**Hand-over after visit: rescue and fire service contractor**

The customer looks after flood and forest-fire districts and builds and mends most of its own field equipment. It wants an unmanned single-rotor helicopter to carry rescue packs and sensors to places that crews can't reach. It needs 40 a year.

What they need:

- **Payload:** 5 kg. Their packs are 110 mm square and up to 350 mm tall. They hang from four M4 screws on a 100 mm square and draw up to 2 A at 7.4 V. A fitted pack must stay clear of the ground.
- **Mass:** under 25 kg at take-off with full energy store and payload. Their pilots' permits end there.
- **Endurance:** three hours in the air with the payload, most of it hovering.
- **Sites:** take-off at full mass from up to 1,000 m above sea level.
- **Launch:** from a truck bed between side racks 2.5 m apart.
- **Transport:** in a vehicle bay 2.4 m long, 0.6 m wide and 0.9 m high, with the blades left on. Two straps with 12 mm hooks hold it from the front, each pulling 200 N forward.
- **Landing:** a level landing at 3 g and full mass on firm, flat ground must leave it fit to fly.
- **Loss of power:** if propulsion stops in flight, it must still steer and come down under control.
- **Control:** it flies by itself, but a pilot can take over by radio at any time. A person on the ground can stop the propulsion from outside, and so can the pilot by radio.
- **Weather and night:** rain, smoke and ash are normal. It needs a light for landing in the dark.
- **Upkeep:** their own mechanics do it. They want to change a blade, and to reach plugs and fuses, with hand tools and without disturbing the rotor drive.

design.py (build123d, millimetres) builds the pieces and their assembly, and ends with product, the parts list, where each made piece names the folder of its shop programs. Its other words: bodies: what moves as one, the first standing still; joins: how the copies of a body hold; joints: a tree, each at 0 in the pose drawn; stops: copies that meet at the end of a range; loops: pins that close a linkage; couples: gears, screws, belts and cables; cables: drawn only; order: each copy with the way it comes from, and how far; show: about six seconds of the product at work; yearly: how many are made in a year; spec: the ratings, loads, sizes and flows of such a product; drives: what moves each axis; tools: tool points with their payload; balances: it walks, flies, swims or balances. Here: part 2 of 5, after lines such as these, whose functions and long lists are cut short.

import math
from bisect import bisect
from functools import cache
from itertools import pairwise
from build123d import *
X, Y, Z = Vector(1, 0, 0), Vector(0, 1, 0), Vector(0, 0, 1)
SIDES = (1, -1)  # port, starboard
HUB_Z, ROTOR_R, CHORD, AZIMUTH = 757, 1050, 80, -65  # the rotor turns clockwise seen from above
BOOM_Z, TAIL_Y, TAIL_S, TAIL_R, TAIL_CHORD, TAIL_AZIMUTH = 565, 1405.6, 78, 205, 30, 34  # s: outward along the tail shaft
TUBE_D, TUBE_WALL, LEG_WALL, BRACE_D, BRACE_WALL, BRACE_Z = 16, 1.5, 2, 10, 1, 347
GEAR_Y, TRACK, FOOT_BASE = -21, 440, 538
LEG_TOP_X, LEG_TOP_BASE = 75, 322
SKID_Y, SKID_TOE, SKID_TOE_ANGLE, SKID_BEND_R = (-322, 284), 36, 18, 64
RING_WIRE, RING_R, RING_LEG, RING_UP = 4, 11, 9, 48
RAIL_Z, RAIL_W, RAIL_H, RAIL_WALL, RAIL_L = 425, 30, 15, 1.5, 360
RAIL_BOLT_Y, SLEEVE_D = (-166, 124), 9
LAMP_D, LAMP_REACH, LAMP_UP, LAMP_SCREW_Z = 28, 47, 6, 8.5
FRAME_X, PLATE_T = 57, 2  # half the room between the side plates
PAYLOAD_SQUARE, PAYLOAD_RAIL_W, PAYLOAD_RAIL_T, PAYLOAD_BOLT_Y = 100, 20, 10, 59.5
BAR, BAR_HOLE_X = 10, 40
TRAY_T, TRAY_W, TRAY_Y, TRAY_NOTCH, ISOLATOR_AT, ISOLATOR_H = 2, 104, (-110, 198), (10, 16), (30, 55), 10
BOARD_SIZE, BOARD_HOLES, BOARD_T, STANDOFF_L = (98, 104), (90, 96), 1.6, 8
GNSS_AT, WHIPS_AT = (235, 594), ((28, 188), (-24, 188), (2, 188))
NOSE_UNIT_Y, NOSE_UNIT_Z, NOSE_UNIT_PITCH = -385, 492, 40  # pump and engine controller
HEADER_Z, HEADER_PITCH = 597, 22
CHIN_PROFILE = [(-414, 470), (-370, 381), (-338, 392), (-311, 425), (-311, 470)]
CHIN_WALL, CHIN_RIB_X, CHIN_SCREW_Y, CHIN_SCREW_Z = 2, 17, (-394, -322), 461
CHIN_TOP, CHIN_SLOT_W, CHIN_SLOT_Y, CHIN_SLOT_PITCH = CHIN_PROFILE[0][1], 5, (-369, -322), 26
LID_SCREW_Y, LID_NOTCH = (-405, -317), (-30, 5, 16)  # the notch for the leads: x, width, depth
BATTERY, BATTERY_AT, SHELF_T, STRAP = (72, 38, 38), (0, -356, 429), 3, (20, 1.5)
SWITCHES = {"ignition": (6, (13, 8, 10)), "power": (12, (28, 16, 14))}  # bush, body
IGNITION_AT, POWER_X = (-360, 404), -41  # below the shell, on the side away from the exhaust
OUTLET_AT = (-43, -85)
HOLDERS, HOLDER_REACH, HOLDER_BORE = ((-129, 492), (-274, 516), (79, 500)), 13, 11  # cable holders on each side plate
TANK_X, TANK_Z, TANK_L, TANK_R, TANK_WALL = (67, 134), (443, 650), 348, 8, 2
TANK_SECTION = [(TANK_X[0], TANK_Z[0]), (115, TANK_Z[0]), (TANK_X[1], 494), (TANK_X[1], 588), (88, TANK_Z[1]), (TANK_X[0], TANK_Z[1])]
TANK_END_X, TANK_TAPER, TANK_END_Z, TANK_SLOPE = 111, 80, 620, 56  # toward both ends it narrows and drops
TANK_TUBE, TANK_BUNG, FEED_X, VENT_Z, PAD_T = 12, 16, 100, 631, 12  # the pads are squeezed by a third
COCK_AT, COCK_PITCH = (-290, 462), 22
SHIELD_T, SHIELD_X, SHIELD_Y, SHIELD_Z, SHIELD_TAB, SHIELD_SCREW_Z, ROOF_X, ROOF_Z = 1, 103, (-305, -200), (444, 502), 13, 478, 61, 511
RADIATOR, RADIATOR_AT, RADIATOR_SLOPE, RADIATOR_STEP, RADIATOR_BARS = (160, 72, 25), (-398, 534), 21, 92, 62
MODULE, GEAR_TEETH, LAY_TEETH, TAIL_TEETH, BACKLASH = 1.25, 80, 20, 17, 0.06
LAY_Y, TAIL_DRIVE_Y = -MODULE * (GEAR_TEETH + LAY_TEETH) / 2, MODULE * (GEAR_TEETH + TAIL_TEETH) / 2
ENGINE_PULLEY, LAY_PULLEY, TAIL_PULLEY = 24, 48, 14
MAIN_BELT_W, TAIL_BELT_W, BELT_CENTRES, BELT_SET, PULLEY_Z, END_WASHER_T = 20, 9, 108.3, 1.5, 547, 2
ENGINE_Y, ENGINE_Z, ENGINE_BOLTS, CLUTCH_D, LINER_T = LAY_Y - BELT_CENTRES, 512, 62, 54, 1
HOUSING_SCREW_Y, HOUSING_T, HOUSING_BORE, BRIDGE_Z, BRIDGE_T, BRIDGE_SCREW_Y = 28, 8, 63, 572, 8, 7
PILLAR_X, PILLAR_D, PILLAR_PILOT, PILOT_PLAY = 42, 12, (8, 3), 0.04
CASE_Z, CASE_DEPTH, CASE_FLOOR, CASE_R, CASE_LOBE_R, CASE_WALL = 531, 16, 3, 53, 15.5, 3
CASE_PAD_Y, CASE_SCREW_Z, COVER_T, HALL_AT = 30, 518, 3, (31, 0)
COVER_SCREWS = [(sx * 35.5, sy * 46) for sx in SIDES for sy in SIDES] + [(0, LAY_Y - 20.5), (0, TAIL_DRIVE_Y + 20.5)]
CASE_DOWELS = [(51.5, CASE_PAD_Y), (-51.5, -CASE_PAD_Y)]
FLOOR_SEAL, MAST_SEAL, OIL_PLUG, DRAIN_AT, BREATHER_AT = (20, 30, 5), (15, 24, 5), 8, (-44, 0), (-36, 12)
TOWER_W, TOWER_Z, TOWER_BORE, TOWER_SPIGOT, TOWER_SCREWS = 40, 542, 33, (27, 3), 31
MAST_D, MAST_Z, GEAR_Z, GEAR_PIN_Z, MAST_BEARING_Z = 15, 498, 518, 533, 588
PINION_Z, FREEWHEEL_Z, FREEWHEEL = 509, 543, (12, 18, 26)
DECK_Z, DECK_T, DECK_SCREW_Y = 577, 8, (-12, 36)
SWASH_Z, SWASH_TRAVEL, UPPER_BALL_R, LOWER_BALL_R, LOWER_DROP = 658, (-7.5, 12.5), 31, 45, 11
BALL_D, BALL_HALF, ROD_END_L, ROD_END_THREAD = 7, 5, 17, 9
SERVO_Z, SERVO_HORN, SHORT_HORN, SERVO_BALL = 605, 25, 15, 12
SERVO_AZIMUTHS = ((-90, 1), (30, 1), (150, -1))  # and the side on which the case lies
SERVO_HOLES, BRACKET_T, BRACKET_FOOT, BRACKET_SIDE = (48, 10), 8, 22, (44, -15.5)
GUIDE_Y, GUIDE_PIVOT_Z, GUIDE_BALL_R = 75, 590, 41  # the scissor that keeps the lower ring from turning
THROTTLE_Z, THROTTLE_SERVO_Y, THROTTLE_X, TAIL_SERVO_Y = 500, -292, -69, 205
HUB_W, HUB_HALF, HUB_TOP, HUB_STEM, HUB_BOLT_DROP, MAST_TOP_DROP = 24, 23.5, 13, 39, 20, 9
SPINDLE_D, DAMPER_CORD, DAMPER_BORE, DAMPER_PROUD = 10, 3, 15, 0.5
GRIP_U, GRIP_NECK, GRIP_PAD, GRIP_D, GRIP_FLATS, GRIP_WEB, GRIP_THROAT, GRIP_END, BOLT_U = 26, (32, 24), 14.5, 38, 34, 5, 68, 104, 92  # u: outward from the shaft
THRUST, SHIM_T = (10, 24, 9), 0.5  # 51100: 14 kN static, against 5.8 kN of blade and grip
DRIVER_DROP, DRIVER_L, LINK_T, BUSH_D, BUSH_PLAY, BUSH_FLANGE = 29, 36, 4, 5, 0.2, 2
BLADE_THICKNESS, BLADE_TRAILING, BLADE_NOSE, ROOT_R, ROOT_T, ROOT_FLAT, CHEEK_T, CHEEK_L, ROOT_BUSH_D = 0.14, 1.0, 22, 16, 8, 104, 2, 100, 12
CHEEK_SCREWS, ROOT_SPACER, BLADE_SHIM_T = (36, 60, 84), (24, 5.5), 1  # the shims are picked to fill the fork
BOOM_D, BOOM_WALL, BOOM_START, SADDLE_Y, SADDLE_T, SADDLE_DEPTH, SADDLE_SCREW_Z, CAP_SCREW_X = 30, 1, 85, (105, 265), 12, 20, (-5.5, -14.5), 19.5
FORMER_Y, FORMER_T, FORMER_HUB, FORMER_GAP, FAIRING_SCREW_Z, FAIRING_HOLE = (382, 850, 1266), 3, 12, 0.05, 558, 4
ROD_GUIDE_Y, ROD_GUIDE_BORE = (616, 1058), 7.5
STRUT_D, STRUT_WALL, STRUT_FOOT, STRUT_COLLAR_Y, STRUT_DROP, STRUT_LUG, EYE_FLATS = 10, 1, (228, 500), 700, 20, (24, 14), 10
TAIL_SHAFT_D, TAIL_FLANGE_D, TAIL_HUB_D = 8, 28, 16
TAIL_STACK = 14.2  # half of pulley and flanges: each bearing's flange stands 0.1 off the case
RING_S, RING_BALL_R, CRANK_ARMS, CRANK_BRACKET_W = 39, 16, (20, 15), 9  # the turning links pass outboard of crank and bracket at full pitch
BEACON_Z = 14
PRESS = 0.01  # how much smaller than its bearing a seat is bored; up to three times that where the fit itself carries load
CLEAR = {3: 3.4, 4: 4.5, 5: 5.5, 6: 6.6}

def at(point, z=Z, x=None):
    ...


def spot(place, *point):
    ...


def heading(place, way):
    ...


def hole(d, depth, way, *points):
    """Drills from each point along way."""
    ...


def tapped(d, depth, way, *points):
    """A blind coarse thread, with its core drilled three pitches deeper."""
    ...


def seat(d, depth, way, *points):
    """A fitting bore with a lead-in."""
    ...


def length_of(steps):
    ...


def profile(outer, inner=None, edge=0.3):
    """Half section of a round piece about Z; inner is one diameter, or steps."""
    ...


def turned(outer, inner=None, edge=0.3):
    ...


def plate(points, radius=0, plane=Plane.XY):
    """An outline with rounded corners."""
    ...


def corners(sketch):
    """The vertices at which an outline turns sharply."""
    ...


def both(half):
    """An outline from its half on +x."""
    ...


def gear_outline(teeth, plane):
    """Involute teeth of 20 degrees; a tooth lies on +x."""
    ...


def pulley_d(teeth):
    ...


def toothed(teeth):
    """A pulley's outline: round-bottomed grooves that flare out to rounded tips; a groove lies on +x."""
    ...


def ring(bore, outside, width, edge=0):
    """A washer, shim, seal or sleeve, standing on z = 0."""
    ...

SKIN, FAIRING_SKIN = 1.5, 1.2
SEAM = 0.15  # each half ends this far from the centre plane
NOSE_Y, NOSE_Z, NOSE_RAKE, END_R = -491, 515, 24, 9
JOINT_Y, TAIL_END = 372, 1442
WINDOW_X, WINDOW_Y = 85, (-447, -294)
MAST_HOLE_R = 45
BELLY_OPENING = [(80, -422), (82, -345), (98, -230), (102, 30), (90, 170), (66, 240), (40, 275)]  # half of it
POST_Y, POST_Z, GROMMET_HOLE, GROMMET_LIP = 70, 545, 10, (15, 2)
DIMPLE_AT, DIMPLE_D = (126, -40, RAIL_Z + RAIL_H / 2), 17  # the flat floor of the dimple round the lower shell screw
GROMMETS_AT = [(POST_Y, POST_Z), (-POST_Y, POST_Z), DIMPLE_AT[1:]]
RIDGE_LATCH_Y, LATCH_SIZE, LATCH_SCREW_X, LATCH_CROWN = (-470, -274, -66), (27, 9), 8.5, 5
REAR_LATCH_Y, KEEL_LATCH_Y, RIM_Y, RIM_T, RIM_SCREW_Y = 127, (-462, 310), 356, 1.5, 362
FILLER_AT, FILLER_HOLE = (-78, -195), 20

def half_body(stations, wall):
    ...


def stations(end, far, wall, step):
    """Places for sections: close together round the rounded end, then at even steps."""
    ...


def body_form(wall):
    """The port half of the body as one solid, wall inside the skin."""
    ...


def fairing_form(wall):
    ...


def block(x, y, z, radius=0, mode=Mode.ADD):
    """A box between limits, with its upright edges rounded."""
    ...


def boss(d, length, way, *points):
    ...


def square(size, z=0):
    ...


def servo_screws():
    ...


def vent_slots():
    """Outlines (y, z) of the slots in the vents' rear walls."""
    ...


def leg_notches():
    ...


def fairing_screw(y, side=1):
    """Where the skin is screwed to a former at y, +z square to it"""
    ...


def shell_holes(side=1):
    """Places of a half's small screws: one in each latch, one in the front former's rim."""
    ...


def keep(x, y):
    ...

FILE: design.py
@cache
def make_port_shell():
    with BuildPart() as shell:
        add(body_form(0))
        keep((SEAM, 200), (NOSE_Y - 10, JOINT_Y - SEAM))
        add(body_form(SKIN), mode=Mode.SUBTRACT)
        for slot in vent_slots():
            extrude(plate(slot, 3.5, Plane.YZ.offset(80)), 70, dir=X, mode=Mode.SUBTRACT)
        for notch in leg_notches():
            extrude(plate(notch, 11, Plane.YZ.offset(84)), 60, dir=X, mode=Mode.SUBTRACT)
        hole(GROMMET_HOLE, 30, -X, *((150, y, z) for y, z in GROMMETS_AT))
        block((-WINDOW_X, WINDOW_X), WINDOW_Y, (520, 650), 4, Mode.SUBTRACT)
        hole(2 * MAST_HOLE_R, 60, Z, (0, 0, 680))
        for place in shell_holes():
            hole(FAIRING_HOLE, 6, heading(place, -Z), spot(place, 0, 0, 2))
        extrude(plate(both(BELLY_OPENING), 12, Plane.XY.offset(370)), 100, dir=Z, mode=Mode.SUBTRACT)
    return shell.part


def make_starboard_shell():
    with BuildPart() as shell:
        add(mirror(make_port_shell(), Plane.YZ, mode=Mode.PRIVATE))
        hole(FILLER_HOLE, 40, Z, (*FILLER_AT, 635))
    return shell.part


FIN_OPENING = (TAIL_Y - 22, TAIL_Y + 30, BOOM_Z - 20)  # from, to, top
TAIL_WINDOW = (TAIL_Y - 44, TAIL_Y + 28, BOOM_Z + 25)  # from, to, top
BEACON_HOLE = 11


def tail_notch(front, rear, top):
    return [(front, 525), (rear, 525), (rear, top), (front, top)]


@cache
def make_port_fairing():
    with BuildPart() as fairing:
        add(fairing_form(0))
        keep((SEAM, 200), (JOINT_Y + SEAM, TAIL_END + 10))
        add(fairing_form(FAIRING_SKIN), mode=Mode.SUBTRACT)
        extrude(plate(tail_notch(*FIN_OPENING), 5, Plane.YZ), 40, mode=Mode.SUBTRACT)
        hole(BEACON_HOLE, 12, -Y, (0, TAIL_END + 4, BOOM_Z + BEACON_Z))
        for place in map(fairing_screw, FORMER_Y):
            hole(FAIRING_HOLE, 6, heading(place, -Z), spot(place, 0, 0, 2))
    return fairing.part


def make_starboard_fairing():
    with BuildPart() as fairing:
        add(mirror(make_port_fairing(), Plane.YZ, mode=Mode.PRIVATE))
        extrude(plate(tail_notch(*TAIL_WINDOW), 5, Plane.YZ.offset(-12)), 30, dir=-X, mode=Mode.SUBTRACT)
    return fairing.part


def pushrod_at(y):
    a, b = TAIL_HORN_BALL, CRANK_BALL
    return a + (b - a) * ((y - a.Y) / (b.Y - a.Y))


def insert_boss(place):
    boss(9, 11, heading(place, -Z), place.position)


def former_rim():
    """The port half of the front former's rim, which lies under the shell's rear edge."""
    rows = stations(NOSE_Y, JOINT_Y + 12 + SKIN, SKIN, 11)
    with BuildPart() as rim:
        block((0, 100), (RIM_Y, FORMER_Y[0]), (450, 680))
        block((0, 28), (RIM_Y, FORMER_Y[0]), (620, 680), mode=Mode.SUBTRACT)  # open under the ridge
        add(half_body(rows, SKIN + FORMER_GAP + RIM_T), mode=Mode.SUBTRACT)
        insert_boss(fairing_screw(RIM_SCREW_Y))
        add(half_body(rows, SKIN + FORMER_GAP), mode=Mode.INTERSECT)
    return rim.part


def former(y, windows=(), rim=None):
    """A ring between boom and fairing, with inserts, a guide for the pushrod and a cable hole"""
    rod, room = pushrod_at(y) - Vector(0, 0, BOOM_Z), fairing_form(FAIRING_SKIN + FORMER_GAP)
    with BuildPart() as ring_:
        block((0, 100), (y - FORMER_T / 2, y + FORMER_T / 2), (450, 680))
        insert_boss(fairing_screw(y))
        add(room, mode=Mode.INTERSECT)
        if rim:
            add(rim)
        for place in map(fairing_screw, [y, RIM_SCREW_Y] if rim else [y]):
            hole(4, 8.5, heading(place, -Z), place.position)
        mirror(about=Plane.YZ)
        boss(BOOM_D + 4, FORMER_HUB, Y, (0, y - FORMER_HUB / 2, BOOM_Z))
        with BuildSketch(Plane((0, y, BOOM_Z), X, -Y)):
            Circle(BOOM_D / 2 + 0.15)
            with Locations((rod.X, rod.Z)):
                Circle(ROD_GUIDE_BORE / 2)
            with Locations((22, 8)):
                Circle(2.5)
            for window in windows:
                add(plate(both(window), 8))
        extrude(amount=FORMER_HUB / 2, both=True, mode=Mode.SUBTRACT)
    return ring_.part


def make_front_former():
    """The struts pass through its lower window."""
    return former(FORMER_Y[0], [[(50, 24), (31, 60)], [(44, -70), (55, -24)]], former_rim())


def make_middle_former():
    return former(FORMER_Y[1])


def make_rear_former():
    return former(FORMER_Y[2])


def make_rod_guide():
    """Between the formers, it keeps the pushrod's free lengths under 240 mm"""
    rod = pushrod_at(sum(ROD_GUIDE_Y) / 2) - Vector(0, 0, BOOM_Z)
    with BuildPart() as guide:
        with BuildSketch(Plane.XZ):
            SlotCenterPoint((rod.X / 2, rod.Z / 2), (rod.X, rod.Z), ROD_GUIDE_BORE + 4)
        extrude(amount=FORMER_T / 2, both=True)
        boss(BOOM_D + 3.5, 8, Y, (0, -4, 0))
        hole(BOOM_D + 0.3, 8, Y, (0, -4, 0))
        hole(ROD_GUIDE_BORE, 8, Y, (rod.X, -4, rod.Z))
    return guide.part


LATCH_TOP, LATCH_PLATE_T, LATCH_GAP, LATCH_GLUE = 2.4, 6, 0.1, 0.25


def latch_half(face, back, relief):
    """A bar across the seam that meets the crowned skin on a pad round each screw."""
    (length, width), slope = LATCH_SIZE, math.tan(math.radians(LATCH_CROWN))
    pad = [(x, face + (LATCH_SCREW_X - x) * slope) for x in (5, 12)]
    section = [(0, pad[0][1] + relief), (4, pad[0][1] + relief), *pad, (length / 2, pad[1][1] + math.copysign(0.2, back)), (length / 2, back), (0, back)]
    extrude(plate(both(section[1:-1]), plane=Plane.XZ), width / 2, both=True)
    block((-length / 2, length / 2), (-width / 2, width / 2), (-10, 10), 3, Mode.INTERSECT)


def latch_screws(z):
    return [(s * LATCH_SCREW_X, 0, z) for s in SIDES]


def make_latch():
    """A strap that is screwed through both shell halves, and ties them together at their seam."""
    with BuildPart() as latch:
        latch_half(LATCH_GAP, LATCH_TOP, 0.8)
        hole(CLEAR[3], 4, -Z, *latch_screws(LATCH_TOP))
    return latch.part


def make_latch_plate():
    """Glued inside the port half, it holds the inserts for a latch's screws"""
    with BuildPart() as nut:
        latch_half(-SKIN - LATCH_GLUE, -LATCH_PLATE_T, -0.2)
        hole(4, LATCH_PLATE_T, Z, *latch_screws(-LATCH_PLATE_T))
    return nut.part


CHIN_SLOPE = [Vector(POWER_X, y, z) for y, z in CHIN_PROFILE[2:4]]
LID_SCREWS = [(0, y, CHIN_TOP) for y in LID_SCREW_Y]
IGNITION = at((-FRAME_X, *IGNITION_AT), -X, Y)
POWER = at((CHIN_SLOPE[0] + CHIN_SLOPE[1]) / 2, (CHIN_SLOPE[1] - CHIN_SLOPE[0]).cross(X), CHIN_SLOPE[1] - CHIN_SLOPE[0])


def make_chin_box():
    inner = FRAME_X - CHIN_WALL
    top = CHIN_TOP
    with BuildPart() as box:
        extrude(plate(CHIN_PROFILE, plane=Plane.YZ), FRAME_X, both=True)
        fillet([e for e in box.edges() if e.center().Z < top - 1], 3)
        with BuildSketch(Plane.YZ) as room:
            add(plate(CHIN_PROFILE))
            offset(amount=-CHIN_WALL, kind=Kind.INTERSECTION)
        extrude(amount=inner, both=True, mode=Mode.SUBTRACT)
        block((-inner, inner), (CHIN_PROFILE[0][0] + 4, CHIN_PROFILE[-1][0] - CHIN_WALL), (top - 4, top), mode=Mode.SUBTRACT)
        for s in SIDES:  # ribs under the battery, bosses for the inserts
            extrude(plate([(-392, BATTERY_AT[2]), (-369, 383), (-339, 393.5), (-312.5, 425.5), (-312.5, BATTERY_AT[2])], plane=Plane.YZ.offset(s * CHIN_RIB_X)), 2, both=True)
            boss(9, 6, -s * X, *((s * (FRAME_X - 1), y, CHIN_SCREW_Z) for y in CHIN_SCREW_Y))
            hole(4, 7, -s * X, *((s * FRAME_X, y, CHIN_SCREW_Z) for y in CHIN_SCREW_Y))
        block((-CHIN_RIB_X, CHIN_RIB_X), (BATTERY_AT[1] - BATTERY[1] / 2, BATTERY_AT[1] + BATTERY[1] / 2), (BATTERY_AT[2] - SHELF_T, BATTERY_AT[2]))
        for place, (bush, _) in zip((IGNITION, POWER), SWITCHES.values()):
            boss(bush + 8, 2, heading(place, -Z), spot(place, 0, 0, -1))
            hole(bush + 0.4, 3, heading(place, -Z), place.position)
        for y, wall, lean in zip(LID_SCREW_Y, (CHIN_PROFILE[0][0] + 1, CHIN_PROFILE[-1][0] - 1), (4.5, 0)):  # lugs for the lid's inserts
            tip = y + math.copysign(4.5, y - wall)
            extrude(plate([(wall, top), (tip, top), (tip, top - 9), (wall + lean, top - 9)], plane=Plane.YZ), 4.5, both=True)
        hole(4, 7, -Z, *LID_SCREWS)
        with BuildSketch(Plane.XY.offset(CHIN_PROFILE[1][1])), Locations((0, sum(CHIN_SLOT_Y) / 2)):  # slots in the floor drain each bay and let outside air in
            with GridLocations(CHIN_SLOT_PITCH, 0, 3, 1):
                SlotOverall(CHIN_SLOT_Y[1] - CHIN_SLOT_Y[0], CHIN_SLOT_W, rotation=90)
        extrude(amount=CHIN_PROFILE[3][1] - CHIN_PROFILE[1][1], mode=Mode.SUBTRACT)
    return box.part


def make_chin_lid():
    """It keeps the radiators' hot air and the rain off battery and switches"""
    front, rear = CHIN_PROFILE[0][0], CHIN_PROFILE[-1][0]
    x, width, depth = LID_NOTCH
    with BuildPart() as lid:
        with BuildSketch():
            add(plate(both([(FRAME_X - 0.5, front), (FRAME_X - 0.5, rear)]), 2))
            with Locations((x, rear)):
                SlotOverall(2 * depth, width, rotation=90, mode=Mode.SUBTRACT)
            with Locations(*((0, y) for y in LID_SCREW_Y)):
                Circle(CLEAR[3] / 2, mode=Mode.SUBTRACT)
        extrude(amount=CHIN_WALL)
    return lid.part


# ---------------------------------------------------------------- landing gear
LEG_RUN = Vector(LEG_TOP_X - TRACK / 2, (FOOT_BASE - LEG_TOP_BASE) / 2, RAIL_Z - TUBE_D / 2)  # port front leg, foot to top
LEG_WAY = LEG_RUN.normalized()
LEG_FRAME = Plane((TRACK / 2, -FOOT_BASE / 2, TUBE_D / 2), x_dir=Y - LEG_WAY * LEG_WAY.Y, z_dir=LEG_WAY)
LEG_START = 4  # the sawn end, from the skid's axis
BRACE_END = LEG_FRAME.origin + LEG_RUN * ((BRACE_Z - TUBE_D / 2) / LEG_RUN.Z)
BRACE_SPLAY = math.degrees(math.asin(-LEG_WAY.X))


def leg_axes(hand):
    """The skid's axis and the upright, as the leg sees them."""
    return [Vector(w.dot(LEG_FRAME.x_dir), hand * w.dot(LEG_FRAME.y_dir), w.dot(LEG_WAY)) for w in (Y, Z)]


def leg(hand):
    skid, up = leg_axes(hand)
    with BuildPart() as tube:
        with Locations((0, 0, LEG_START)):
            add(ring(TUBE_D - 2 * LEG_WALL, TUBE_D, LEG_RUN.length + 10))
        split(bisect_by=Plane((0, 0, LEG_RUN.length), z_dir=up), keep=Keep.BOTTOM)
        hole(TUBE_D + 0.1, 40, skid, skid * -20)
    return tube.part


def make_leg_a():
    return leg(1)


def make_leg_b():
    return leg(-1)


def make_brace():
    with BuildPart() as tube:
        boss(BRACE_D, 2 * BRACE_END.X - 6, X, (3 - BRACE_END.X, 0, 0))
        hole(BRACE_D - 2 * BRACE_WALL, 2 * BRACE_END.X, X, (-BRACE_END.X, 0, 0))
        for s in SIDES:
            way = Z.rotate(Axis.Y, -s * BRACE_SPLAY)
            hole(TUBE_D + 0.1, 40, way, Vector(s * BRACE_END.X, 0, 0) - way * 20)
    return tube.part


def skid_path():
    with BuildLine(Plane.YZ) as path:
        straight = Line((SKID_Y[1], 0), (SKID_Y[0], 0))
        bend = JernArc((SKID_Y[0], 0), (-1, 0), SKID_BEND_R, -SKID_TOE_ANGLE)
        PolarLine(bend @ 1, SKID_TOE, 180 - SKID_TOE_ANGLE)
    return path.wire()


def make_skid():
    with BuildPart() as tube:
        with BuildSketch(Plane((0, SKID_Y[1], 0), z_dir=-Y)):
            Circle(TUBE_D / 2)
            Circle(TUBE_D / 2 - TUBE_WALL, mode=Mode.SUBTRACT)
        sweep(path=skid_path())
    return tube.part


def make_tie_ring():
    with BuildPart() as wire:
        with BuildLine():
            Line((0, RING_R), (RING_LEG, RING_R))
            ThreePointArc((RING_LEG, RING_R), (RING_LEG + RING_R, 0), (RING_LEG, -RING_R))
            Line((RING_LEG, -RING_R), (0, -RING_R))
        with BuildSketch(Plane((0, RING_R, 0), z_dir=X)):
            Circle(RING_WIRE / 2)
        sweep()
    return wire.part


RAIL_HOLES = [*RAIL_BOLT_Y, PAYLOAD_BOLT_Y, -PAYLOAD_BOLT_Y, DIMPLE_AT[1]]  # landing gear, payload rails, hem post
RAIL_BOLT_Z = RAIL_Z + RAIL_H / 2


def make_lower_rail():
    with BuildPart() as tube:
        with BuildSketch(Plane.XZ.offset(-GEAR_Y)):
            RectangleRounded(RAIL_W, RAIL_H, 0.5)
            Rectangle(RAIL_W - 2 * RAIL_WALL, RAIL_H - 2 * RAIL_WALL, mode=Mode.SUBTRACT)
        extrude(amount=RAIL_L / 2, both=True)
        hole(SLEEVE_D + 0.1, RAIL_W, -X, *((RAIL_W / 2, y, 0) for y in RAIL_HOLES))
    return tube.part


SLEEVE_STEPS, WELD_CHAMFER = [(SLEEVE_D, RAIL_W)], 1


def make_rail_sleeve():
    """Welded through the rail and dressed flush, so that its bolt clamps solid metal"""
    with BuildPart() as sleeve:
        revolve(profile(SLEEVE_STEPS, edge=WELD_CHAMFER), Axis.Z)
        hole(CLEAR[4], RAIL_W, Z, (0, 0, 0))
    return sleeve.part


def make_lamp_clamp():
    with BuildPart() as cap:
        block((-12, 12), (0.5, 8.5), (-8, 8), 0)
        hole(BRACE_D, 16, Z, (0, 0, -8))
        hole(CLEAR[3], 8, Y, *((s * LAMP_SCREW_Z, 0.5, 0) for s in SIDES))
    return cap.part


# ---------------------------------------------------------------- frame
RADIATOR_PLACES = [Pos(0, *RADIATOR_AT) * Rot(RADIATOR_SLOPE, 0, 0) * Pos(0, k * RADIATOR_STEP, 0) for k in range(2)]
BAR_PLACES = [place * Pos(0, s * RADIATOR_BARS / 2, -BAR / 2) for place in RADIATOR_PLACES for s in (-1, 1)] + [Pos(0, *GNSS_AT)]
TAIL_SERVO_Z = BOOM_Z + RING_BALL_R - LINK_T / 2 - BALL_HALF - SHORT_HORN
# Screws through each side plate, as (y, z)
PLATE_M4 = {
    "Case screw": [(s * CASE_PAD_Y, CASE_SCREW_Z) for s in SIDES],
    "Housing screw": [(ENGINE_Y + s * HOUSING_SCREW_Y, ENGINE_Z + 4) for s in SIDES],
    "Bridge screw": [(ENGINE_Y + s * BRIDGE_SCREW_Y, BRIDGE_Z + BRIDGE_T / 2) for s in SIDES],
    "Deck screw": [(y, DECK_Z + DECK_T / 2) for y in DECK_SCREW_Y],
    "Saddle screw": [(y, BOOM_Z + z) for y in SADDLE_Y for z in SADDLE_SCREW_Z],
    "Bar screw": [(p.position.Y, p.position.Z) for p in BAR_PLACES],
}
NOSE_UNIT_HOLES = [(NOSE_UNIT_Y + s * NOSE_UNIT_PITCH / 2, NOSE_UNIT_Z) for s in SIDES]
HEADER_HOLES = [(FILLER_AT[1] + s * HEADER_PITCH / 2, HEADER_Z) for s in SIDES]
COCK_HOLES = [(COCK_AT[0] + s * COCK_PITCH / 2, COCK_AT[1]) for s in SIDES]
SHIELD_HOLES = [(y + s * (SHIELD_TAB - 5), SHIELD_SCREW_Z) for y, s in zip(SHIELD_Y, (-1, 1))]
SLOTTED = ("Housing screw", "Bridge screw")  # the engine slides in these to tension its belt
SIDE_SERVOS = [(THROTTLE_SERVO_Y - 10, THROTTLE_Z), (TAIL_SERVO_Y + 10, TAIL_SERVO_Z)]  # middles of their cases
SIDE_SERVO_HOLES = [[(y + s * BRACKET_SIDE[0] / 2, z + BRACKET_SIDE[1]) for s in SIDES] for y, z in SIDE_SERVOS]
PLATE_WINDOWS = [
    [(-256, 450), (-205, 450), (-205, 483), (-256, 483)],
    [(-184, 449), (-135, 449), (-135, 504), (-184, 504)],
    [(-123, 449), (-84, 449), (-84, 575), (-123, 575)],
    [(-74, 449), (-10, 449), (-42, 504), (-74, 504)],
    [(10, 449), (74, 449), (74, 504), (42, 504)],
    [(0, 452), (30, 504), (-30, 504)],
    [(-56, 532), (56, 532), (56, 569), (-56, 569)],
    [(-208, 528), (-134, 528), (-134, 564), (-208, 564)],
    [(-268, 495), (-218, 495), (-218, 574), (-256, 574), (-268, 562)],
    [(-350, 522), (-278, 522), (-278, 558)],
    [(84, 449), (160, 449), (238, 524), (84, 524)],
    [(118, 534), (178, 534), (178, 574), (118, 574)],
]


def make_side_plate():
    """It lies flat: its x, y are the aircraft's y, z."""
    slope = [spot(RADIATOR_PLACES[0], 0, t, -0.5) for t in (-39, RADIATOR_STEP + 44)]
    outline = [(slope[0].Y, 476), (-408, 453), (-312, 453), (-270, 438), (-215, RAIL_Z), (168, RAIL_Z), (278, 533), (278, 572), (250, 602), (218, 602), (196, 583), (54, 583), (44, 589)]
    outline += [(-168, 589), (-176, 605), (-214, 605), (-224, 585), (slope[1].Y, slope[1].Z), (slope[0].Y, slope[0].Z)]
    with BuildPart() as side:
        with BuildSketch():
            add(plate(outline, 4))
            for window in PLATE_WINDOWS:
                add(plate(window, 4), mode=Mode.SUBTRACT)
            with Locations(*SIDE_SERVOS):
                RectangleRounded(42, 22, 2, mode=Mode.SUBTRACT)
            with Locations(*(p for name in SLOTTED for p in PLATE_M4[name])):
                SlotCenterToCenter(2 * BELT_SET, CLEAR[4], mode=Mode.SUBTRACT)
            with Locations(*(p for name, holes in PLATE_M4.items() if name not in SLOTTED for p in holes), *((y, RAIL_BOLT_Z) for y in RAIL_HOLES), STRUT_FOOT):
                Circle(CLEAR[4] / 2, mode=Mode.SUBTRACT)
            with Locations(*GROMMETS_AT[:2]):  # for the clinch studs
                Circle(2, mode=Mode.SUBTRACT)
            with Locations(*NOSE_UNIT_HOLES, *HEADER_HOLES, *COCK_HOLES, *SHIELD_HOLES, *HOLDERS, *SIDE_SERVO_HOLES[0], *SIDE_SERVO_HOLES[1], *((y, CHIN_SCREW_Z) for y in CHIN_SCREW_Y)):
                Circle(CLEAR[3] / 2, mode=Mode.SUBTRACT)
        extrude(amount=PLATE_T)
    return side.part


def make_heat_shield():
    """A hat section between the muffler and the shell, tank and battery, with a roof under the coolant hose. Air enters under the roof."""
    (y0, y1), x0, t = SHIELD_Y, FRAME_X + PLATE_T, SHIELD_T
    with BuildPart() as shield:
        with BuildSketch(Plane.XY.offset(SHIELD_Z[0])) as hat:
            add(plate([(x0, y0 - SHIELD_TAB), (x0 + t, y0 - SHIELD_TAB), (x0 + t, y0 - t), (SHIELD_X, y0 - t), (SHIELD_X, y1 + t), (x0 + t, y1 + t), (x0 + t, y1 + SHIELD_TAB), (x0, y1 + SHIELD_TAB), (x0, y1), (SHIELD_X - t, y1), (SHIELD_X - t, y0), (x0, y0)]))
            for xs, radius in (((x0, SHIELD_X), 2 * t), ((x0 + t, SHIELD_X - t), t)):
                fillet([v for v in corners(hat.sketch_local) if y0 - 2 * t < v.Y < y1 + 2 * t and any(abs(v.X - x) < 1e-6 for x in xs)], radius)
        extrude(amount=SHIELD_Z[1] - SHIELD_Z[0])
        with BuildSketch(Plane.XZ.offset(-(y0 + y1) / 2)) as roof:
            add(plate([(SHIELD_X, SHIELD_Z[1]), (SHIELD_X, ROOF_Z + t), (ROOF_X, ROOF_Z + t), (ROOF_X, ROOF_Z), (SHIELD_X - t, ROOF_Z), (SHIELD_X - t, SHIELD_Z[1])]))
            for corner, radius in (((SHIELD_X, ROOF_Z + t), 2 * t), ((SHIELD_X - t, ROOF_Z), t)):
                fillet(roof.vertices().sort_by_distance(corner)[0], radius)
        extrude(amount=(y1 - y0) / 2 - 2 * t, both=True)
        hole(CLEAR[3], t, X, *((x0, y, z) for y, z in SHIELD_HOLES))
    return shield.part


def end_threads(*places, depth=9):
    """M4 into both ends of what lies between the side plates, at (y, z)."""
    for s in SIDES:
        tapped(4, depth, -s * X, *((s * FRAME_X, y, z) for y, z in places))


def make_cross_bar():
    with BuildPart() as bar:
        Box(2 * FRAME_X, BAR, BAR)
        end_threads((0, 0))
        hole(CLEAR[3], BAR, -Z, *((s * BAR_HOLE_X, 0, BAR / 2) for s in SIDES))
    return bar.part


def make_payload_rail():
    """Payload face: with its twin, four M4 on a 100 mm square."""
    y0 = PAYLOAD_SQUARE / 2 - 5
    with BuildPart() as rail:
        block((-FRAME_X, FRAME_X), (y0, y0 + PAYLOAD_RAIL_W), (-PAYLOAD_RAIL_T / 2, PAYLOAD_RAIL_T / 2))
        with BuildSketch(Plane.XY.offset(-PAYLOAD_RAIL_T / 2)), Locations((0, y0 + PAYLOAD_RAIL_W / 2)):
            SlotOverall(46, 13)
        extrude(amount=PAYLOAD_RAIL_T, mode=Mode.SUBTRACT)
        end_threads((PAYLOAD_BOLT_Y, 0), depth=10)
        hole(4, PAYLOAD_RAIL_T, -Z, *((s * PAYLOAD_SQUARE / 2, PAYLOAD_SQUARE / 2, PAYLOAD_RAIL_T / 2) for s in SIDES))
        hole(3, PAYLOAD_RAIL_T, -Z, *((s * ISOLATOR_AT[0], ISOLATOR_AT[1], PAYLOAD_RAIL_T / 2) for s in SIDES))
    return rail.part


def make_tray():
    """With its payload rails it is let down through the belly to reach plugs and fuses; the notches pass the rail nuts."""
    with BuildPart() as tray:
        with BuildSketch():
            with Locations((0, sum(TRAY_Y) / 2)):
                RectangleRounded(TRAY_W, TRAY_Y[1] - TRAY_Y[0], 6)
            RectangleRounded(72, 76, 8, mode=Mode.SUBTRACT)
            with GridLocations(2 * ISOLATOR_AT[0], 2 * ISOLATOR_AT[1], 2, 2):
                Circle(CLEAR[3] / 2, mode=Mode.SUBTRACT)
            with GridLocations(*BOARD_HOLES, 2, 2):
                Circle(2.1, mode=Mode.SUBTRACT)
            with Locations(OUTLET_AT):
                Circle(4.15, mode=Mode.SUBTRACT)
            with Locations(*WHIPS_AT):
                Circle(3.2, mode=Mode.SUBTRACT)
            with Locations(*((s * TRAY_W / 2, RAIL_BOLT_Y[1]) for s in SIDES)):
                RectangleRounded(*TRAY_NOTCH, 3, mode=Mode.SUBTRACT)
        extrude(amount=TRAY_T)
    return tray.part


def make_control_board():
    """Coated against water once its parts are soldered on; the plugs are kept free of it, and packed with silicone grease"""
    with BuildPart() as board:
        with BuildSketch():
            RectangleRounded(*BOARD_SIZE, 3)
            with GridLocations(*BOARD_HOLES, 2, 2):
                Circle(1.6, mode=Mode.SUBTRACT)
        extrude(amount=BOARD_T)
    return board.part


def tank_form(wall):
    """The port tank, wall inside its outer face; the two tubes are the shell posts' ways."""
    (x0, x1), (z0, z1), end = TANK_X, TANK_Z, TANK_L / 2
    plan = [(x0, -end), (TANK_END_X, -end), (x1, TANK_TAPER - end), (x1, end - TANK_TAPER), (TANK_END_X, end), (x0, end)]
    side = both([(end, z0), (end, TANK_END_Z), (end - TANK_SLOPE, z1)])
    with BuildPart() as tank:
        for view, outline, mode in ((Plane.XZ, TANK_SECTION, Mode.ADD), (Plane.XY, plan, Mode.INTERSECT), (Plane.YZ, side, Mode.INTERSECT)):
            with BuildSketch(view):
                add(plate(outline))
                offset(amount=-TANK_R, kind=Kind.INTERSECTION)
            extrude(amount=z1, both=True, mode=mode)
        offset(amount=TANK_R - wall)
        hole(TANK_TUBE + 2 * wall, x1 - x0, X, *((x0, s * POST_Y, POST_Z) for s in SIDES))
    return tank.part


FEED, VENT = at((FEED_X, 0, TANK_Z[0]), -Z, Y), at((TANK_X[0], 0, VENT_Z), -X, Y)  # bungs of the port tank


def make_tank():
    """It holds 3.4 litres up to its vent, and feeds from the middle of its floor."""
    with BuildPart() as tank:
        add(tank_form(0))
        add(tank_form(TANK_WALL), mode=Mode.SUBTRACT)
        for place in (FEED, VENT):
            hole(TANK_BUNG, 2 * TANK_WALL, heading(place, -Z), place.position)
    return tank.part


def make_tank_pad():
    """Foam between tank and side plate."""
    with BuildPart() as pad:
        with BuildSketch():
            with Locations((0, -40)):
                RectangleRounded(36, 120, 4)
            Circle(5.1, mode=Mode.SUBTRACT)
            with Locations((0, HOLDERS[2][1] - POST_Z)):
                SlotOverall(27, 10, mode=Mode.SUBTRACT)
        extrude(amount=PAD_T)
    return pad.part


POST_END, HEM_POST_END = 135.8, DIMPLE_AT[0] - SKIN - GROMMET_LIP[1]  # where the grommets' inner lips lie
POST_HEX, POST_RIM, POST_THREAD = 17, (20, POST_END - TANK_X[1]), 12
POST_STEPS = [(10, TANK_X[1] - FRAME_X - PLATE_T), POST_RIM]
HEM_POST_STEPS = [(10, HEM_POST_END - POST_RIM[1] - FRAME_X - PLATE_T - RAIL_W), POST_RIM]
SHELL_WASHER_STEPS = [(6, 2 * GROMMET_LIP[1] + SKIN - 0.5), (14, 1)]


def post(steps):
    """It is tightened by its hexagon rim"""
    with BuildPart() as pillar:
        revolve(profile(steps), Axis.Z)
        with BuildSketch():
            RegularPolygon(POST_HEX / 2, 6, major_radius=False)
        extrude(amount=length_of(steps), mode=Mode.INTERSECT)
        tapped(4, POST_THREAD, Z, (0, 0, 0))
        tapped(4, POST_THREAD, -Z, (0, 0, length_of(steps)))
    return pillar.part


def make_shell_post():
    return post(POST_STEPS)


def make_hem_post():
    return post(HEM_POST_STEPS)


def make_shell_washer():
    """Wider than the shell's hole; its sleeve seats on the post when the grommet's lips are squeezed by an eighth"""
    return turned(SHELL_WASHER_STEPS, 4.2, 0.2)


# ---------------------------------------------------------------- transmission
SHAFT_YS, CASE_BOSS, COVER_BOSS = (LAY_Y, TAIL_DRIVE_Y), 25, 8


def case_outline(pads):
    with BuildSketch() as outline:
        Circle(CASE_R + CASE_WALL)
        with Locations(*((0, y) for y in SHAFT_YS)):
            Circle(CASE_LOBE_R + CASE_WALL)
        with Locations(*COVER_SCREWS):
            Circle(5.5)
        with Locations((0, CASE_PAD_Y), (0, -CASE_PAD_Y)):
            Rectangle(2 * pads, 12)
        fillet([v for v in corners(outline.sketch_local) if abs(v.X) < pads - 0.1], 3.5)
    return outline.sketch


def make_gear_case():
    """z = 0 is its rim. It holds 40 ml of ISO VG 150 gear oil, in which the teeth dip 2 mm; the pinions' seats are blind."""
    bottom = MAST_Z - CASE_Z
    with BuildPart() as case:
        extrude(case_outline(FRAME_X), -CASE_DEPTH - CASE_FLOOR)
        boss(40, -bottom, -Z, (0, 0, 0))
        boss(30, CASE_BOSS, -Z, *((0, y, 0) for y in SHAFT_YS))
        boss(14, CASE_BOSS, -Z, (*DRAIN_AT, 0))
        hole(2 * CASE_R, CASE_DEPTH, -Z, (0, 0, 0))
        hole(2 * CASE_LOBE_R, CASE_DEPTH, -Z, *((0, y, 0) for y in SHAFT_YS))
        seat(24 - PRESS, 6, -Z, *((0, y, -CASE_DEPTH) for y in SHAFT_YS))
        hole(20, 7, -Z, *((0, y, -CASE_DEPTH) for y in SHAFT_YS))
        seat(32 - PRESS, 9, Z, (0, 0, bottom))
        hole(27, -bottom, Z, (0, 0, bottom))
        seat(*FLOOR_SEAL[1:], -Z, (0, 0, -CASE_DEPTH))
        hole(OIL_PLUG, CASE_BOSS, -Z, (*DRAIN_AT, 0))
        tapped(3, 8, -Z, *COVER_SCREWS)
        hole(3 - 2 * PRESS, 6, -Z, *CASE_DOWELS)
        end_threads(*((s * CASE_PAD_Y, CASE_SCREW_Z - CASE_Z) for s in SIDES), depth=7)
    return case.part

def make_gear_cover():
    with BuildPart() as cover:
        extrude(case_outline(FRAME_X - 0.5), COVER_T)
        boss(30, COVER_BOSS, Z, *((0, y, 0) for y in SHAFT_YS))
        boss(14, COVER_BOSS, Z, BREATHER_AT)
        block((-TOWER_W / 2, TOWER_W / 2), (-TOWER_W / 2, TOWER_W / 2), (0, TOWER_Z - CASE_Z), 4)
        boss(TOWER_BORE - PILOT_PLAY, 15, Z, (0, 0, 0))
        tapped(3, 7.8, -Z, *square(TOWER_SCREWS, TOWER_Z - CASE_Z))
        hole(OIL_PLUG, COVER_BOSS, Z, BREATHER_AT)
        seat(24 - PRESS, 6, Z, *((0, y, 0) for y in SHAFT_YS))
        hole(20, 8, Z, *((0, y, 0) for y in SHAFT_YS))
        hole(28, 8, Z, (0, 0, 0))
        hole(18, 15, Z, (0, 0, 0))
        seat(*MAST_SEAL[1:], -Z, (0, 0, 15))
        hole(CLEAR[3], COVER_T, Z, *COVER_SCREWS)
        hole(3.05, COVER_T, Z, *CASE_DOWELS)
        hole(5.1, COVER_T, Z, HALL_AT)
    return cover.part


def make_mast_tower():
    """Piloted on the cover and in the deck, it keeps the mast's two bearings in line and carries the rotor's side load."""
    height, (spigot, long) = DECK_Z - TOWER_Z, TOWER_SPIGOT
    with BuildPart() as tower:
        block((-TOWER_W / 2, TOWER_W / 2), (-TOWER_W / 2, TOWER_W / 2), (0, height), 4)
        boss(spigot - PILOT_PLAY, height + long, Z, (0, 0, 0))
        seat(TOWER_BORE, height - 4, Z, (0, 0, 0))
        hole(spigot - 5, height + long, Z, (0, 0, 0))
        hole(CLEAR[3], height, Z, *square(TOWER_SCREWS))
    return tower.part


GEAR_START = MAST_Z + 9
GEAR_STEPS = [(FLOOR_SEAL[0], GEAR_Z - GEAR_START), (MODULE * (GEAR_TEETH + 2), 10), (26, 10)]  # the floor's seal runs on the lower hub
GEAR_WINDOWS = (6, 16, 44, 6)  # count, inner and outer radius, spoke

ROOT_FILLET = 0.6


def ease_roots(piece, steps, k):
    """Rounds the corners in which the hardened step k meets its neighbours."""
    z = length_of(steps[:k])
    roots = [(steps[k - 1][0] / 2, z), (steps[k + 1][0] / 2, z + steps[k][1])]
    fillet([e for e in piece.edges().filter_by(GeomType.CIRCLE) if any(abs(e.radius - r) + (e.arc_center - Z * h).length < 1e-4 for r, h in roots)], ROOT_FILLET)


def make_main_gear():
    count, r0, r1, spoke = GEAR_WINDOWS
    with BuildPart() as gear:
        revolve(profile([GEAR_STEPS[0], (40, 10), GEAR_STEPS[2]], MAST_D), Axis.Z)
        with BuildSketch(Plane.XY.offset(GEAR_STEPS[0][1]), mode=Mode.PRIVATE) as windows:
            Circle(r1)
            Circle(r0, mode=Mode.SUBTRACT)
            for k in range(count // 2):
                Rectangle(2 * r1 + 2, spoke, rotation=k * 360 / count, mode=Mode.SUBTRACT)
            fillet(windows.vertices(), 4.5)
        extrude(gear_outline(GEAR_TEETH, Plane.XY.offset(GEAR_STEPS[0][1])), 10, dir=Z)
        extrude(windows.sketch, 10, mode=Mode.SUBTRACT)
        hole(MAST_D, 12, Z, (0, 0, GEAR_STEPS[0][1] - 1))
        hole(5 - 2 * PRESS, 26, -X, (13, 0, GEAR_PIN_Z - GEAR_START))
        ease_roots(gear, GEAR_STEPS, 1)
    return gear.part


def pinion_steps(teeth):
    return [(12, 6), (15.5, 2), (MODULE * (teeth + 2), 12), (15.5, 2)]


LAY_STEPS = pinion_steps(LAY_TEETH) + [(FREEWHEEL[0], FREEWHEEL_Z + FREEWHEEL[2] + 0.2 - CASE_Z)]  # the freewheel's rollers run on it
TAIL_DRIVE_STEPS = pinion_steps(TAIL_TEETH) + [(12, BOOM_Z - TAIL_STACK - CASE_Z), (TAIL_SHAFT_D, TAIL_STACK + TAIL_BELT_W / 2 + 0.8)]
FLAT = 0.5  # depth of the flats that set screws bear on


def flat(d, z):
    block((d / 2 - FLAT, d), (-d, d), (z - 3, z + 3), mode=Mode.SUBTRACT)


def pinion(steps, teeth):
    with BuildPart() as shaft:
        revolve(profile([*steps[:2], (15.5, 12), *steps[3:]]), Axis.Z)
        extrude(gear_outline(teeth, Plane.XY.offset(8)), 12, dir=Z)
        tapped(4, 10, -Z, (0, 0, length_of(steps)))
        ease_roots(shaft, steps, 2)
    return shaft.part


def make_lay_shaft():
    return pinion(LAY_STEPS, LAY_TEETH)


def make_tail_drive_shaft():
    with BuildPart() as shaft:
        add(pinion(TAIL_DRIVE_STEPS, TAIL_TEETH))
        flat(TAIL_SHAFT_D, BOOM_Z - PINION_Z)
    return shaft.part


SPACER_STEPS = [(15.5, FREEWHEEL_Z - CASE_Z - 8.2), (21, 2)]


def make_lay_spacer():
    return turned(SPACER_STEPS, 12.1)


def make_lay_pulley():
    with BuildPart() as pulley:
        extrude(toothed(LAY_PULLEY), MAIN_BELT_W + 2)
        boss(28, PULLEY_Z - FREEWHEEL_Z, -Z, (0, 0, 0))
        seat(FREEWHEEL[1] - 3 * PRESS, FREEWHEEL[2], -Z, (0, 0, MAIN_BELT_W + 2))
        with PolarLocations(24, 6):
            Hole(8)
    return pulley.part


def small_pulley(teeth, width, bore, thread):
    with BuildPart() as pulley:
        extrude(toothed(teeth), width)
        seat(bore, width, -Z, (0, 0, width))
        hole(thread, pulley_d(teeth) / 2, -X, (pulley_d(teeth) / 2, 0, width / 2))
    return pulley.part


def make_engine_pulley():
    return small_pulley(ENGINE_PULLEY, MAIN_BELT_W + 2, 12, 5)


def make_tail_pulley():
    return small_pulley(TAIL_PULLEY, TAIL_BELT_W + 2, TAIL_SHAFT_D, 3)


DRIVE_FLANGE_STEPS, TAIL_FLANGE_STEPS = [(44, 1), (15.5, 2)], [(TAIL_FLANGE_D, 1), (10.5, TAIL_STACK - TAIL_BELT_W / 2 - 2)]


def make_drive_flange():
    return turned(DRIVE_FLANGE_STEPS, 12.1, 0.2)


def make_tail_flange():
    return turned(TAIL_FLANGE_STEPS, 8.1, 0.2)


def make_pulley_washer():
    return ring(CLEAR[4], TAIL_FLANGE_D, END_WASHER_T)


DRUM_Z, DRUM_DEPTH = ENGINE_Z + 3, 16
DRUM_STEPS = [(CLUTCH_D + 6, DRUM_DEPTH + 3), (15.5, 4), (12, BRIDGE_Z + 5.8 - DRUM_Z - DRUM_DEPTH - 7)]


def make_clutch_drum():
    with BuildPart() as drum:
        revolve(profile(DRUM_STEPS), Axis.Z)
        seat(CLUTCH_D + 2 * LINER_T + 0.05, DRUM_DEPTH, Z, (0, 0, 0))
        tapped(5, 10, -Z, (0, 0, length_of(DRUM_STEPS)))
        flat(12, PULLEY_Z + MAIN_BELT_W / 2 + 1 - DRUM_Z)
    return drum.part


def pillar_seats(z, way, through):
    points = [(s * PILLAR_X, 0, z) for s in SIDES]
    seat(PILLAR_PILOT[0], PILLAR_PILOT[1] + 0.5, way, *points)
    hole(CLEAR[4], through, way, *points)


def make_clutch_housing():
    """z = 0 lies on the engine, whose register enters its bore."""
    with BuildPart() as housing:
        block((-FRAME_X, FRAME_X), (-38, 38), (0, HOUSING_T))
        boss(68, 27, Z, (0, 0, 0))
        boss(30, 32, Z, (0, 0, 0))
        seat(HOUSING_BORE, 24, Z, (0, 0, 0))
        hole(20, 32, Z, (0, 0, 0))
        seat(24 - PRESS, 6, -Z, (0, 0, 32))
        with PolarLocations(23.5, 6):  # cooling air
            Hole(6)
        hole(CLEAR[5], HOUSING_T, Z, *square(ENGINE_BOLTS))
        pillar_seats(HOUSING_T, -Z, HOUSING_T)
        end_threads(*((s * HOUSING_SCREW_Y, HOUSING_T / 2) for s in SIDES))
    return housing.part


PILLAR_END = (PILLAR_PILOT[0] - PILOT_PLAY, PILLAR_PILOT[1])
PILLAR_STEPS = [PILLAR_END, (PILLAR_D, BRIDGE_Z - ENGINE_Z - HOUSING_T), PILLAR_END]


def make_bridge_pillar():
    """Two of them keep the bridge's bearing over the housing's, so that the engine slides as one unit."""
    with BuildPart() as pillar:
        revolve(profile(PILLAR_STEPS), Axis.Z)
        tapped(4, 11, Z, (0, 0, 0))
        tapped(4, 11, -Z, (0, 0, length_of(PILLAR_STEPS)))
    return pillar.part


def make_clutch_bridge():
    with BuildPart() as bridge:
        extrude(plate(both([(14, -16), (FRAME_X, -11.5), (FRAME_X, 11.5), (14, 16)])), BRIDGE_T)
        with BuildSketch(), Locations((25, 0), (-25, 0)):
            SlotOverall(18, 15)
        extrude(amount=BRIDGE_T, mode=Mode.SUBTRACT)
        seat(24 - PRESS, 6, Z, (0, 0, 0))
        hole(20, BRIDGE_T, Z, (0, 0, 0))
        pillar_seats(0, Z, BRIDGE_T)
        end_threads(*((s * BRIDGE_SCREW_Y, BRIDGE_T / 2) for s in SIDES))
    return bridge.part


# ---------------------------------------------------------------- mast, swashplate and servos
MAST_STEPS = [(MAST_D, MAST_BEARING_Z + 20 - MAST_Z - 0.2), (MAST_D - 0.04, HUB_Z - MAST_TOP_DROP - MAST_BEARING_Z - 20)]
COLLAR_STEPS = [(20, 1), (27, 9)]


def make_mast():
    """Its foot lies 0.2 inside the lower bearing, so that the end screw clamps."""
    with BuildPart() as mast:
        revolve(profile(MAST_STEPS, edge=0.5), Axis.Z)
        tapped(6, 14, Z, (0, 0, 0))
        hole(5, MAST_D, -X, (MAST_D / 2, 0, GEAR_PIN_Z - MAST_Z - 0.2))
        hole(4.1, MAST_D, -X, (MAST_D / 2, 0, HUB_Z - HUB_BOLT_DROP - MAST_Z - 0.2))
    return mast.part


def make_mast_collar():
    with BuildPart() as collar:
        revolve(profile(COLLAR_STEPS, MAST_D), Axis.Z)
        hole(4, 13.5, -X, (13.5, 0, 5.5))
    return collar.part


def radial(azimuth):
    return X.rotate(Axis.Z, azimuth)


SERVO_PLACES = [at(radial(a) * (LOWER_BALL_R + SERVO_HORN) + radial(a + 90) * (s * SERVO_BALL) + Z * SERVO_Z, radial(a + 90) * -s, -radial(a)) for a, s in SERVO_AZIMUTHS]
SERVO_PLACES += [at((-FRAME_X + BRACKET_T + 10, TAIL_SERVO_Y, TAIL_SERVO_Z), X, Y), at((-FRAME_X - PLATE_T - BRACKET_T - 10, THROTTLE_SERVO_Y, THROTTLE_Z), -X, -Y)]
BRACKET_PLACES = [at(spot(p, 10, 0, -10 - BRACKET_T / 2), heading(p, Z), Z.cross(heading(p, Z))) for p in SERVO_PLACES]
BRACKET_FEET = [spot(p, s * BRACKET_FOOT / 2, DECK_Z - SERVO_Z, 0) for p in BRACKET_PLACES[:3] for s in SIDES]


def make_servo_bracket():
    foot = DECK_Z + DECK_T - SERVO_Z
    with BuildPart() as bracket:
        block((-28, 28), (foot, 10), (-BRACKET_T / 2, BRACKET_T / 2), 2)
        block((-20.3, 20.3), (-10.3, 20), (-BRACKET_T / 2, BRACKET_T / 2), 2.5, Mode.SUBTRACT)
        hole(3, BRACKET_T, -Z, *((x - 10, y, BRACKET_T / 2) for x, y, _ in servo_screws()), *((s * BRACKET_SIDE[0] / 2, BRACKET_SIDE[1], BRACKET_T / 2) for s in SIDES))
        hole(3, 10, Y, *((s * BRACKET_FOOT / 2, foot, 0) for s in SIDES))
    return bracket.part


def make_deck():
    """Carries the mast's upper bearing, the three swash servos and the fixed scissor."""
    top = MAST_BEARING_Z + 9 - DECK_Z
    outline = [(FRAME_X, -20), (FRAME_X, 64), (HUB_W / 2, 64), (HUB_W / 2, GUIDE_Y + 9), (-HUB_W / 2, GUIDE_Y + 9), (-HUB_W / 2, 64), (-FRAME_X, 64), (-FRAME_X, -20), (-14, -24), (19, -34), (19, -78), (33, -78), (33, -24)]
    with BuildPart() as deck:
        extrude(plate(outline, 4), DECK_T)
        boss(38, top, Z, (0, 0, 0))
        block((-HUB_W / 2, HUB_W / 2), (GUIDE_Y - 5, GUIDE_Y + 5), (0, top))
        for s in SIDES:
            extrude(plate([(s * 25, -4), (s * 51, -4), (s * 51, 27), (s * 25, 35)], 4), DECK_T, dir=Z, mode=Mode.SUBTRACT)
        extrude(plate(both([(16, 24), (16, 40), (5, 65)]), 4), DECK_T, dir=Z, mode=Mode.SUBTRACT)  # it opens over the tail pulley's screw
        seat(32 - PRESS, 9, -Z, (0, 0, top))
        seat(TOWER_SPIGOT[0], top, Z, (0, 0, 0))
        hole(CLEAR[3], DECK_T, Z, *((p.X, p.Y, 0) for p in BRACKET_FEET), *square(TOWER_SCREWS))
        tapped(3, 7, -X, (HUB_W / 2, GUIDE_Y, GUIDE_PIVOT_Z - DECK_Z))
        end_threads(*((y, DECK_T / 2) for y in DECK_SCREW_Y))
    return deck.part


def star(radius, arms):
    """A disc with arms 9 wide, each (azimuth, reach, offset to the side)."""
    with BuildSketch() as outline:
        Circle(radius)
        for azimuth, reach, aside in arms:
            with Locations(Rot(0, 0, azimuth) * Pos(0, aside)):
                Rectangle(reach, 9, align=(Align.MIN, Align.CENTER))
        fillet([v for v in outline.vertices() if abs(v.center().length - radius) < 1e-4 and v in corners(outline.sketch_local)], 3.5)
    return outline.sketch


def make_upper_swash():
    """z = 0 is the middle of the ball."""
    face = UPPER_BALL_R - BALL_HALF
    with BuildPart() as upper:
        extrude(star(17, [(a, face, 0) for a in range(0, 360, 90)]), 4.5, both=True)
        boss(33, 6, -Z, (0, 0, 0))
        boss(30 + 1.5 * PRESS, 13, -Z, (0, 0, 0))
        seat(26 - 2 * PRESS, 9, -Z, (0, 0, 4.5))
        hole(24, 13, -Z, (0, 0, 0))
        for a in range(0, 360, 90):
            tapped(3, 7, -radial(a), radial(a) * face)
    return upper.part


def make_lower_swash():
    """z = 0 is the plane of its balls."""
    face = LOWER_BALL_R - BALL_HALF
    with BuildPart() as lower:
        extrude(star(24, [(a, face, 0) for a, _ in SERVO_AZIMUTHS] + [(90, GUIDE_BALL_R + 4.5, -BALL_HALF - 4.5)]), 5, both=True)
        seat(42 - 3 * PRESS, 7, -Z, (0, 0, 5))
        hole(38, 10, -Z, (0, 0, 5))
        for a, _ in SERVO_AZIMUTHS:
            tapped(3, 7, -radial(a), radial(a) * face)
        hole(3, 9, -X, (BALL_HALF + 9, GUIDE_BALL_R, 0))
    return lower.part


# ---------------------------------------------------------------- rotor head; +x is outward along the first blade, whose leading edge is to -y
def make_hub():
    with BuildPart() as hub:
        with BuildSketch(Plane.YZ) as side:
            with Locations((0, (HUB_TOP - HUB_STEM) / 2)):
                Rectangle(HUB_W, HUB_TOP + HUB_STEM)
            fillet(side.vertices().group_by(Axis.Y)[-1], 7)
        extrude(amount=HUB_W / 2, both=True)
        boss(HUB_W - 2, 2 * HUB_HALF, X, (-HUB_HALF, 0, 0))
        hole(SPINDLE_D + 1, 2 * HUB_HALF, X, (-HUB_HALF, 0, 0))
        for s in SIDES:
            seat(DAMPER_BORE, 3 * DAMPER_CORD - DAMPER_PROUD, -s * X, (s * HUB_HALF, 0, 0))
        seat(MAST_D, HUB_STEM - MAST_TOP_DROP, Z, (0, 0, -HUB_STEM))
        hole(4.1, HUB_W, -X, (HUB_W / 2, 0, -HUB_BOLT_DROP))
        hole(3, HUB_W, -Y, (0, HUB_W / 2, -DRIVER_DROP))
        hole(3, HUB_TOP, -Z, (0, 0, HUB_TOP))
    return hub.part


BUTTON_STEPS = [(9, 1.5), (28, 2.5)]


def make_head_button():
    return turned(BUTTON_STEPS, CLEAR[3], 0.6)


NECK_U = GRIP_U + GRIP_NECK[1]  # both radial bearings lie in the neck
THRUST_U = NECK_U + GRIP_WEB
SPINDLE_U, DAMPER_U = THRUST_U + THRUST[2], HUB_HALF + DAMPER_PROUD
SPINDLE_STEPS = [(SPINDLE_D, 2 * SPINDLE_U)]  # the end screws seat on it; the dampers take up the play, and let it teeter
GRIP_SEAL = (21, THRUST[1] + 0.5, 2)  # an O-ring, drawn as squeezed between spindle washer and grip
SPINDLE_WASHER_STEPS = [(GRIP_SEAL[0], 2.1), (23.6, 0.9)]  # the rim keeps the seal from flying out
STEP_WASHER_STEPS = [(18, 1), (12.5, GRIP_U - DAMPER_U - 1)]
GRIP_STEPS = [GRIP_NECK, (GRIP_D, GRIP_END - NECK_U)]
GRIP_END_R = 14.5
GRIP_BORE = [(22 - PRESS, 6), (20, GRIP_NECK[1] - 11), (19 - PRESS, 5), (15, GRIP_WEB), (THRUST[1] + 0.5, GRIP_END - THRUST_U)]
ROOT_PACK = ROOT_T + 2 * (CHEEK_T + ROOT_SPACER[1] + BLADE_SHIM_T)
FORK = ROOT_PACK + 0.04  # wider than the bore, so that both tines are solid


def make_spindle():
    with BuildPart() as spindle:
        revolve(profile(SPINDLE_STEPS, edge=0.4), Axis.Z)
        tapped(6, 16, Z, (0, 0, 0))
        tapped(6, 16, -Z, (0, 0, length_of(SPINDLE_STEPS)))
    return spindle.part


def make_spindle_washer():
    return turned(SPINDLE_WASHER_STEPS, 6.2, 0.15)


def make_step_washer():
    return turned(STEP_WASHER_STEPS, SPINDLE_D + 0.1, 0.15)
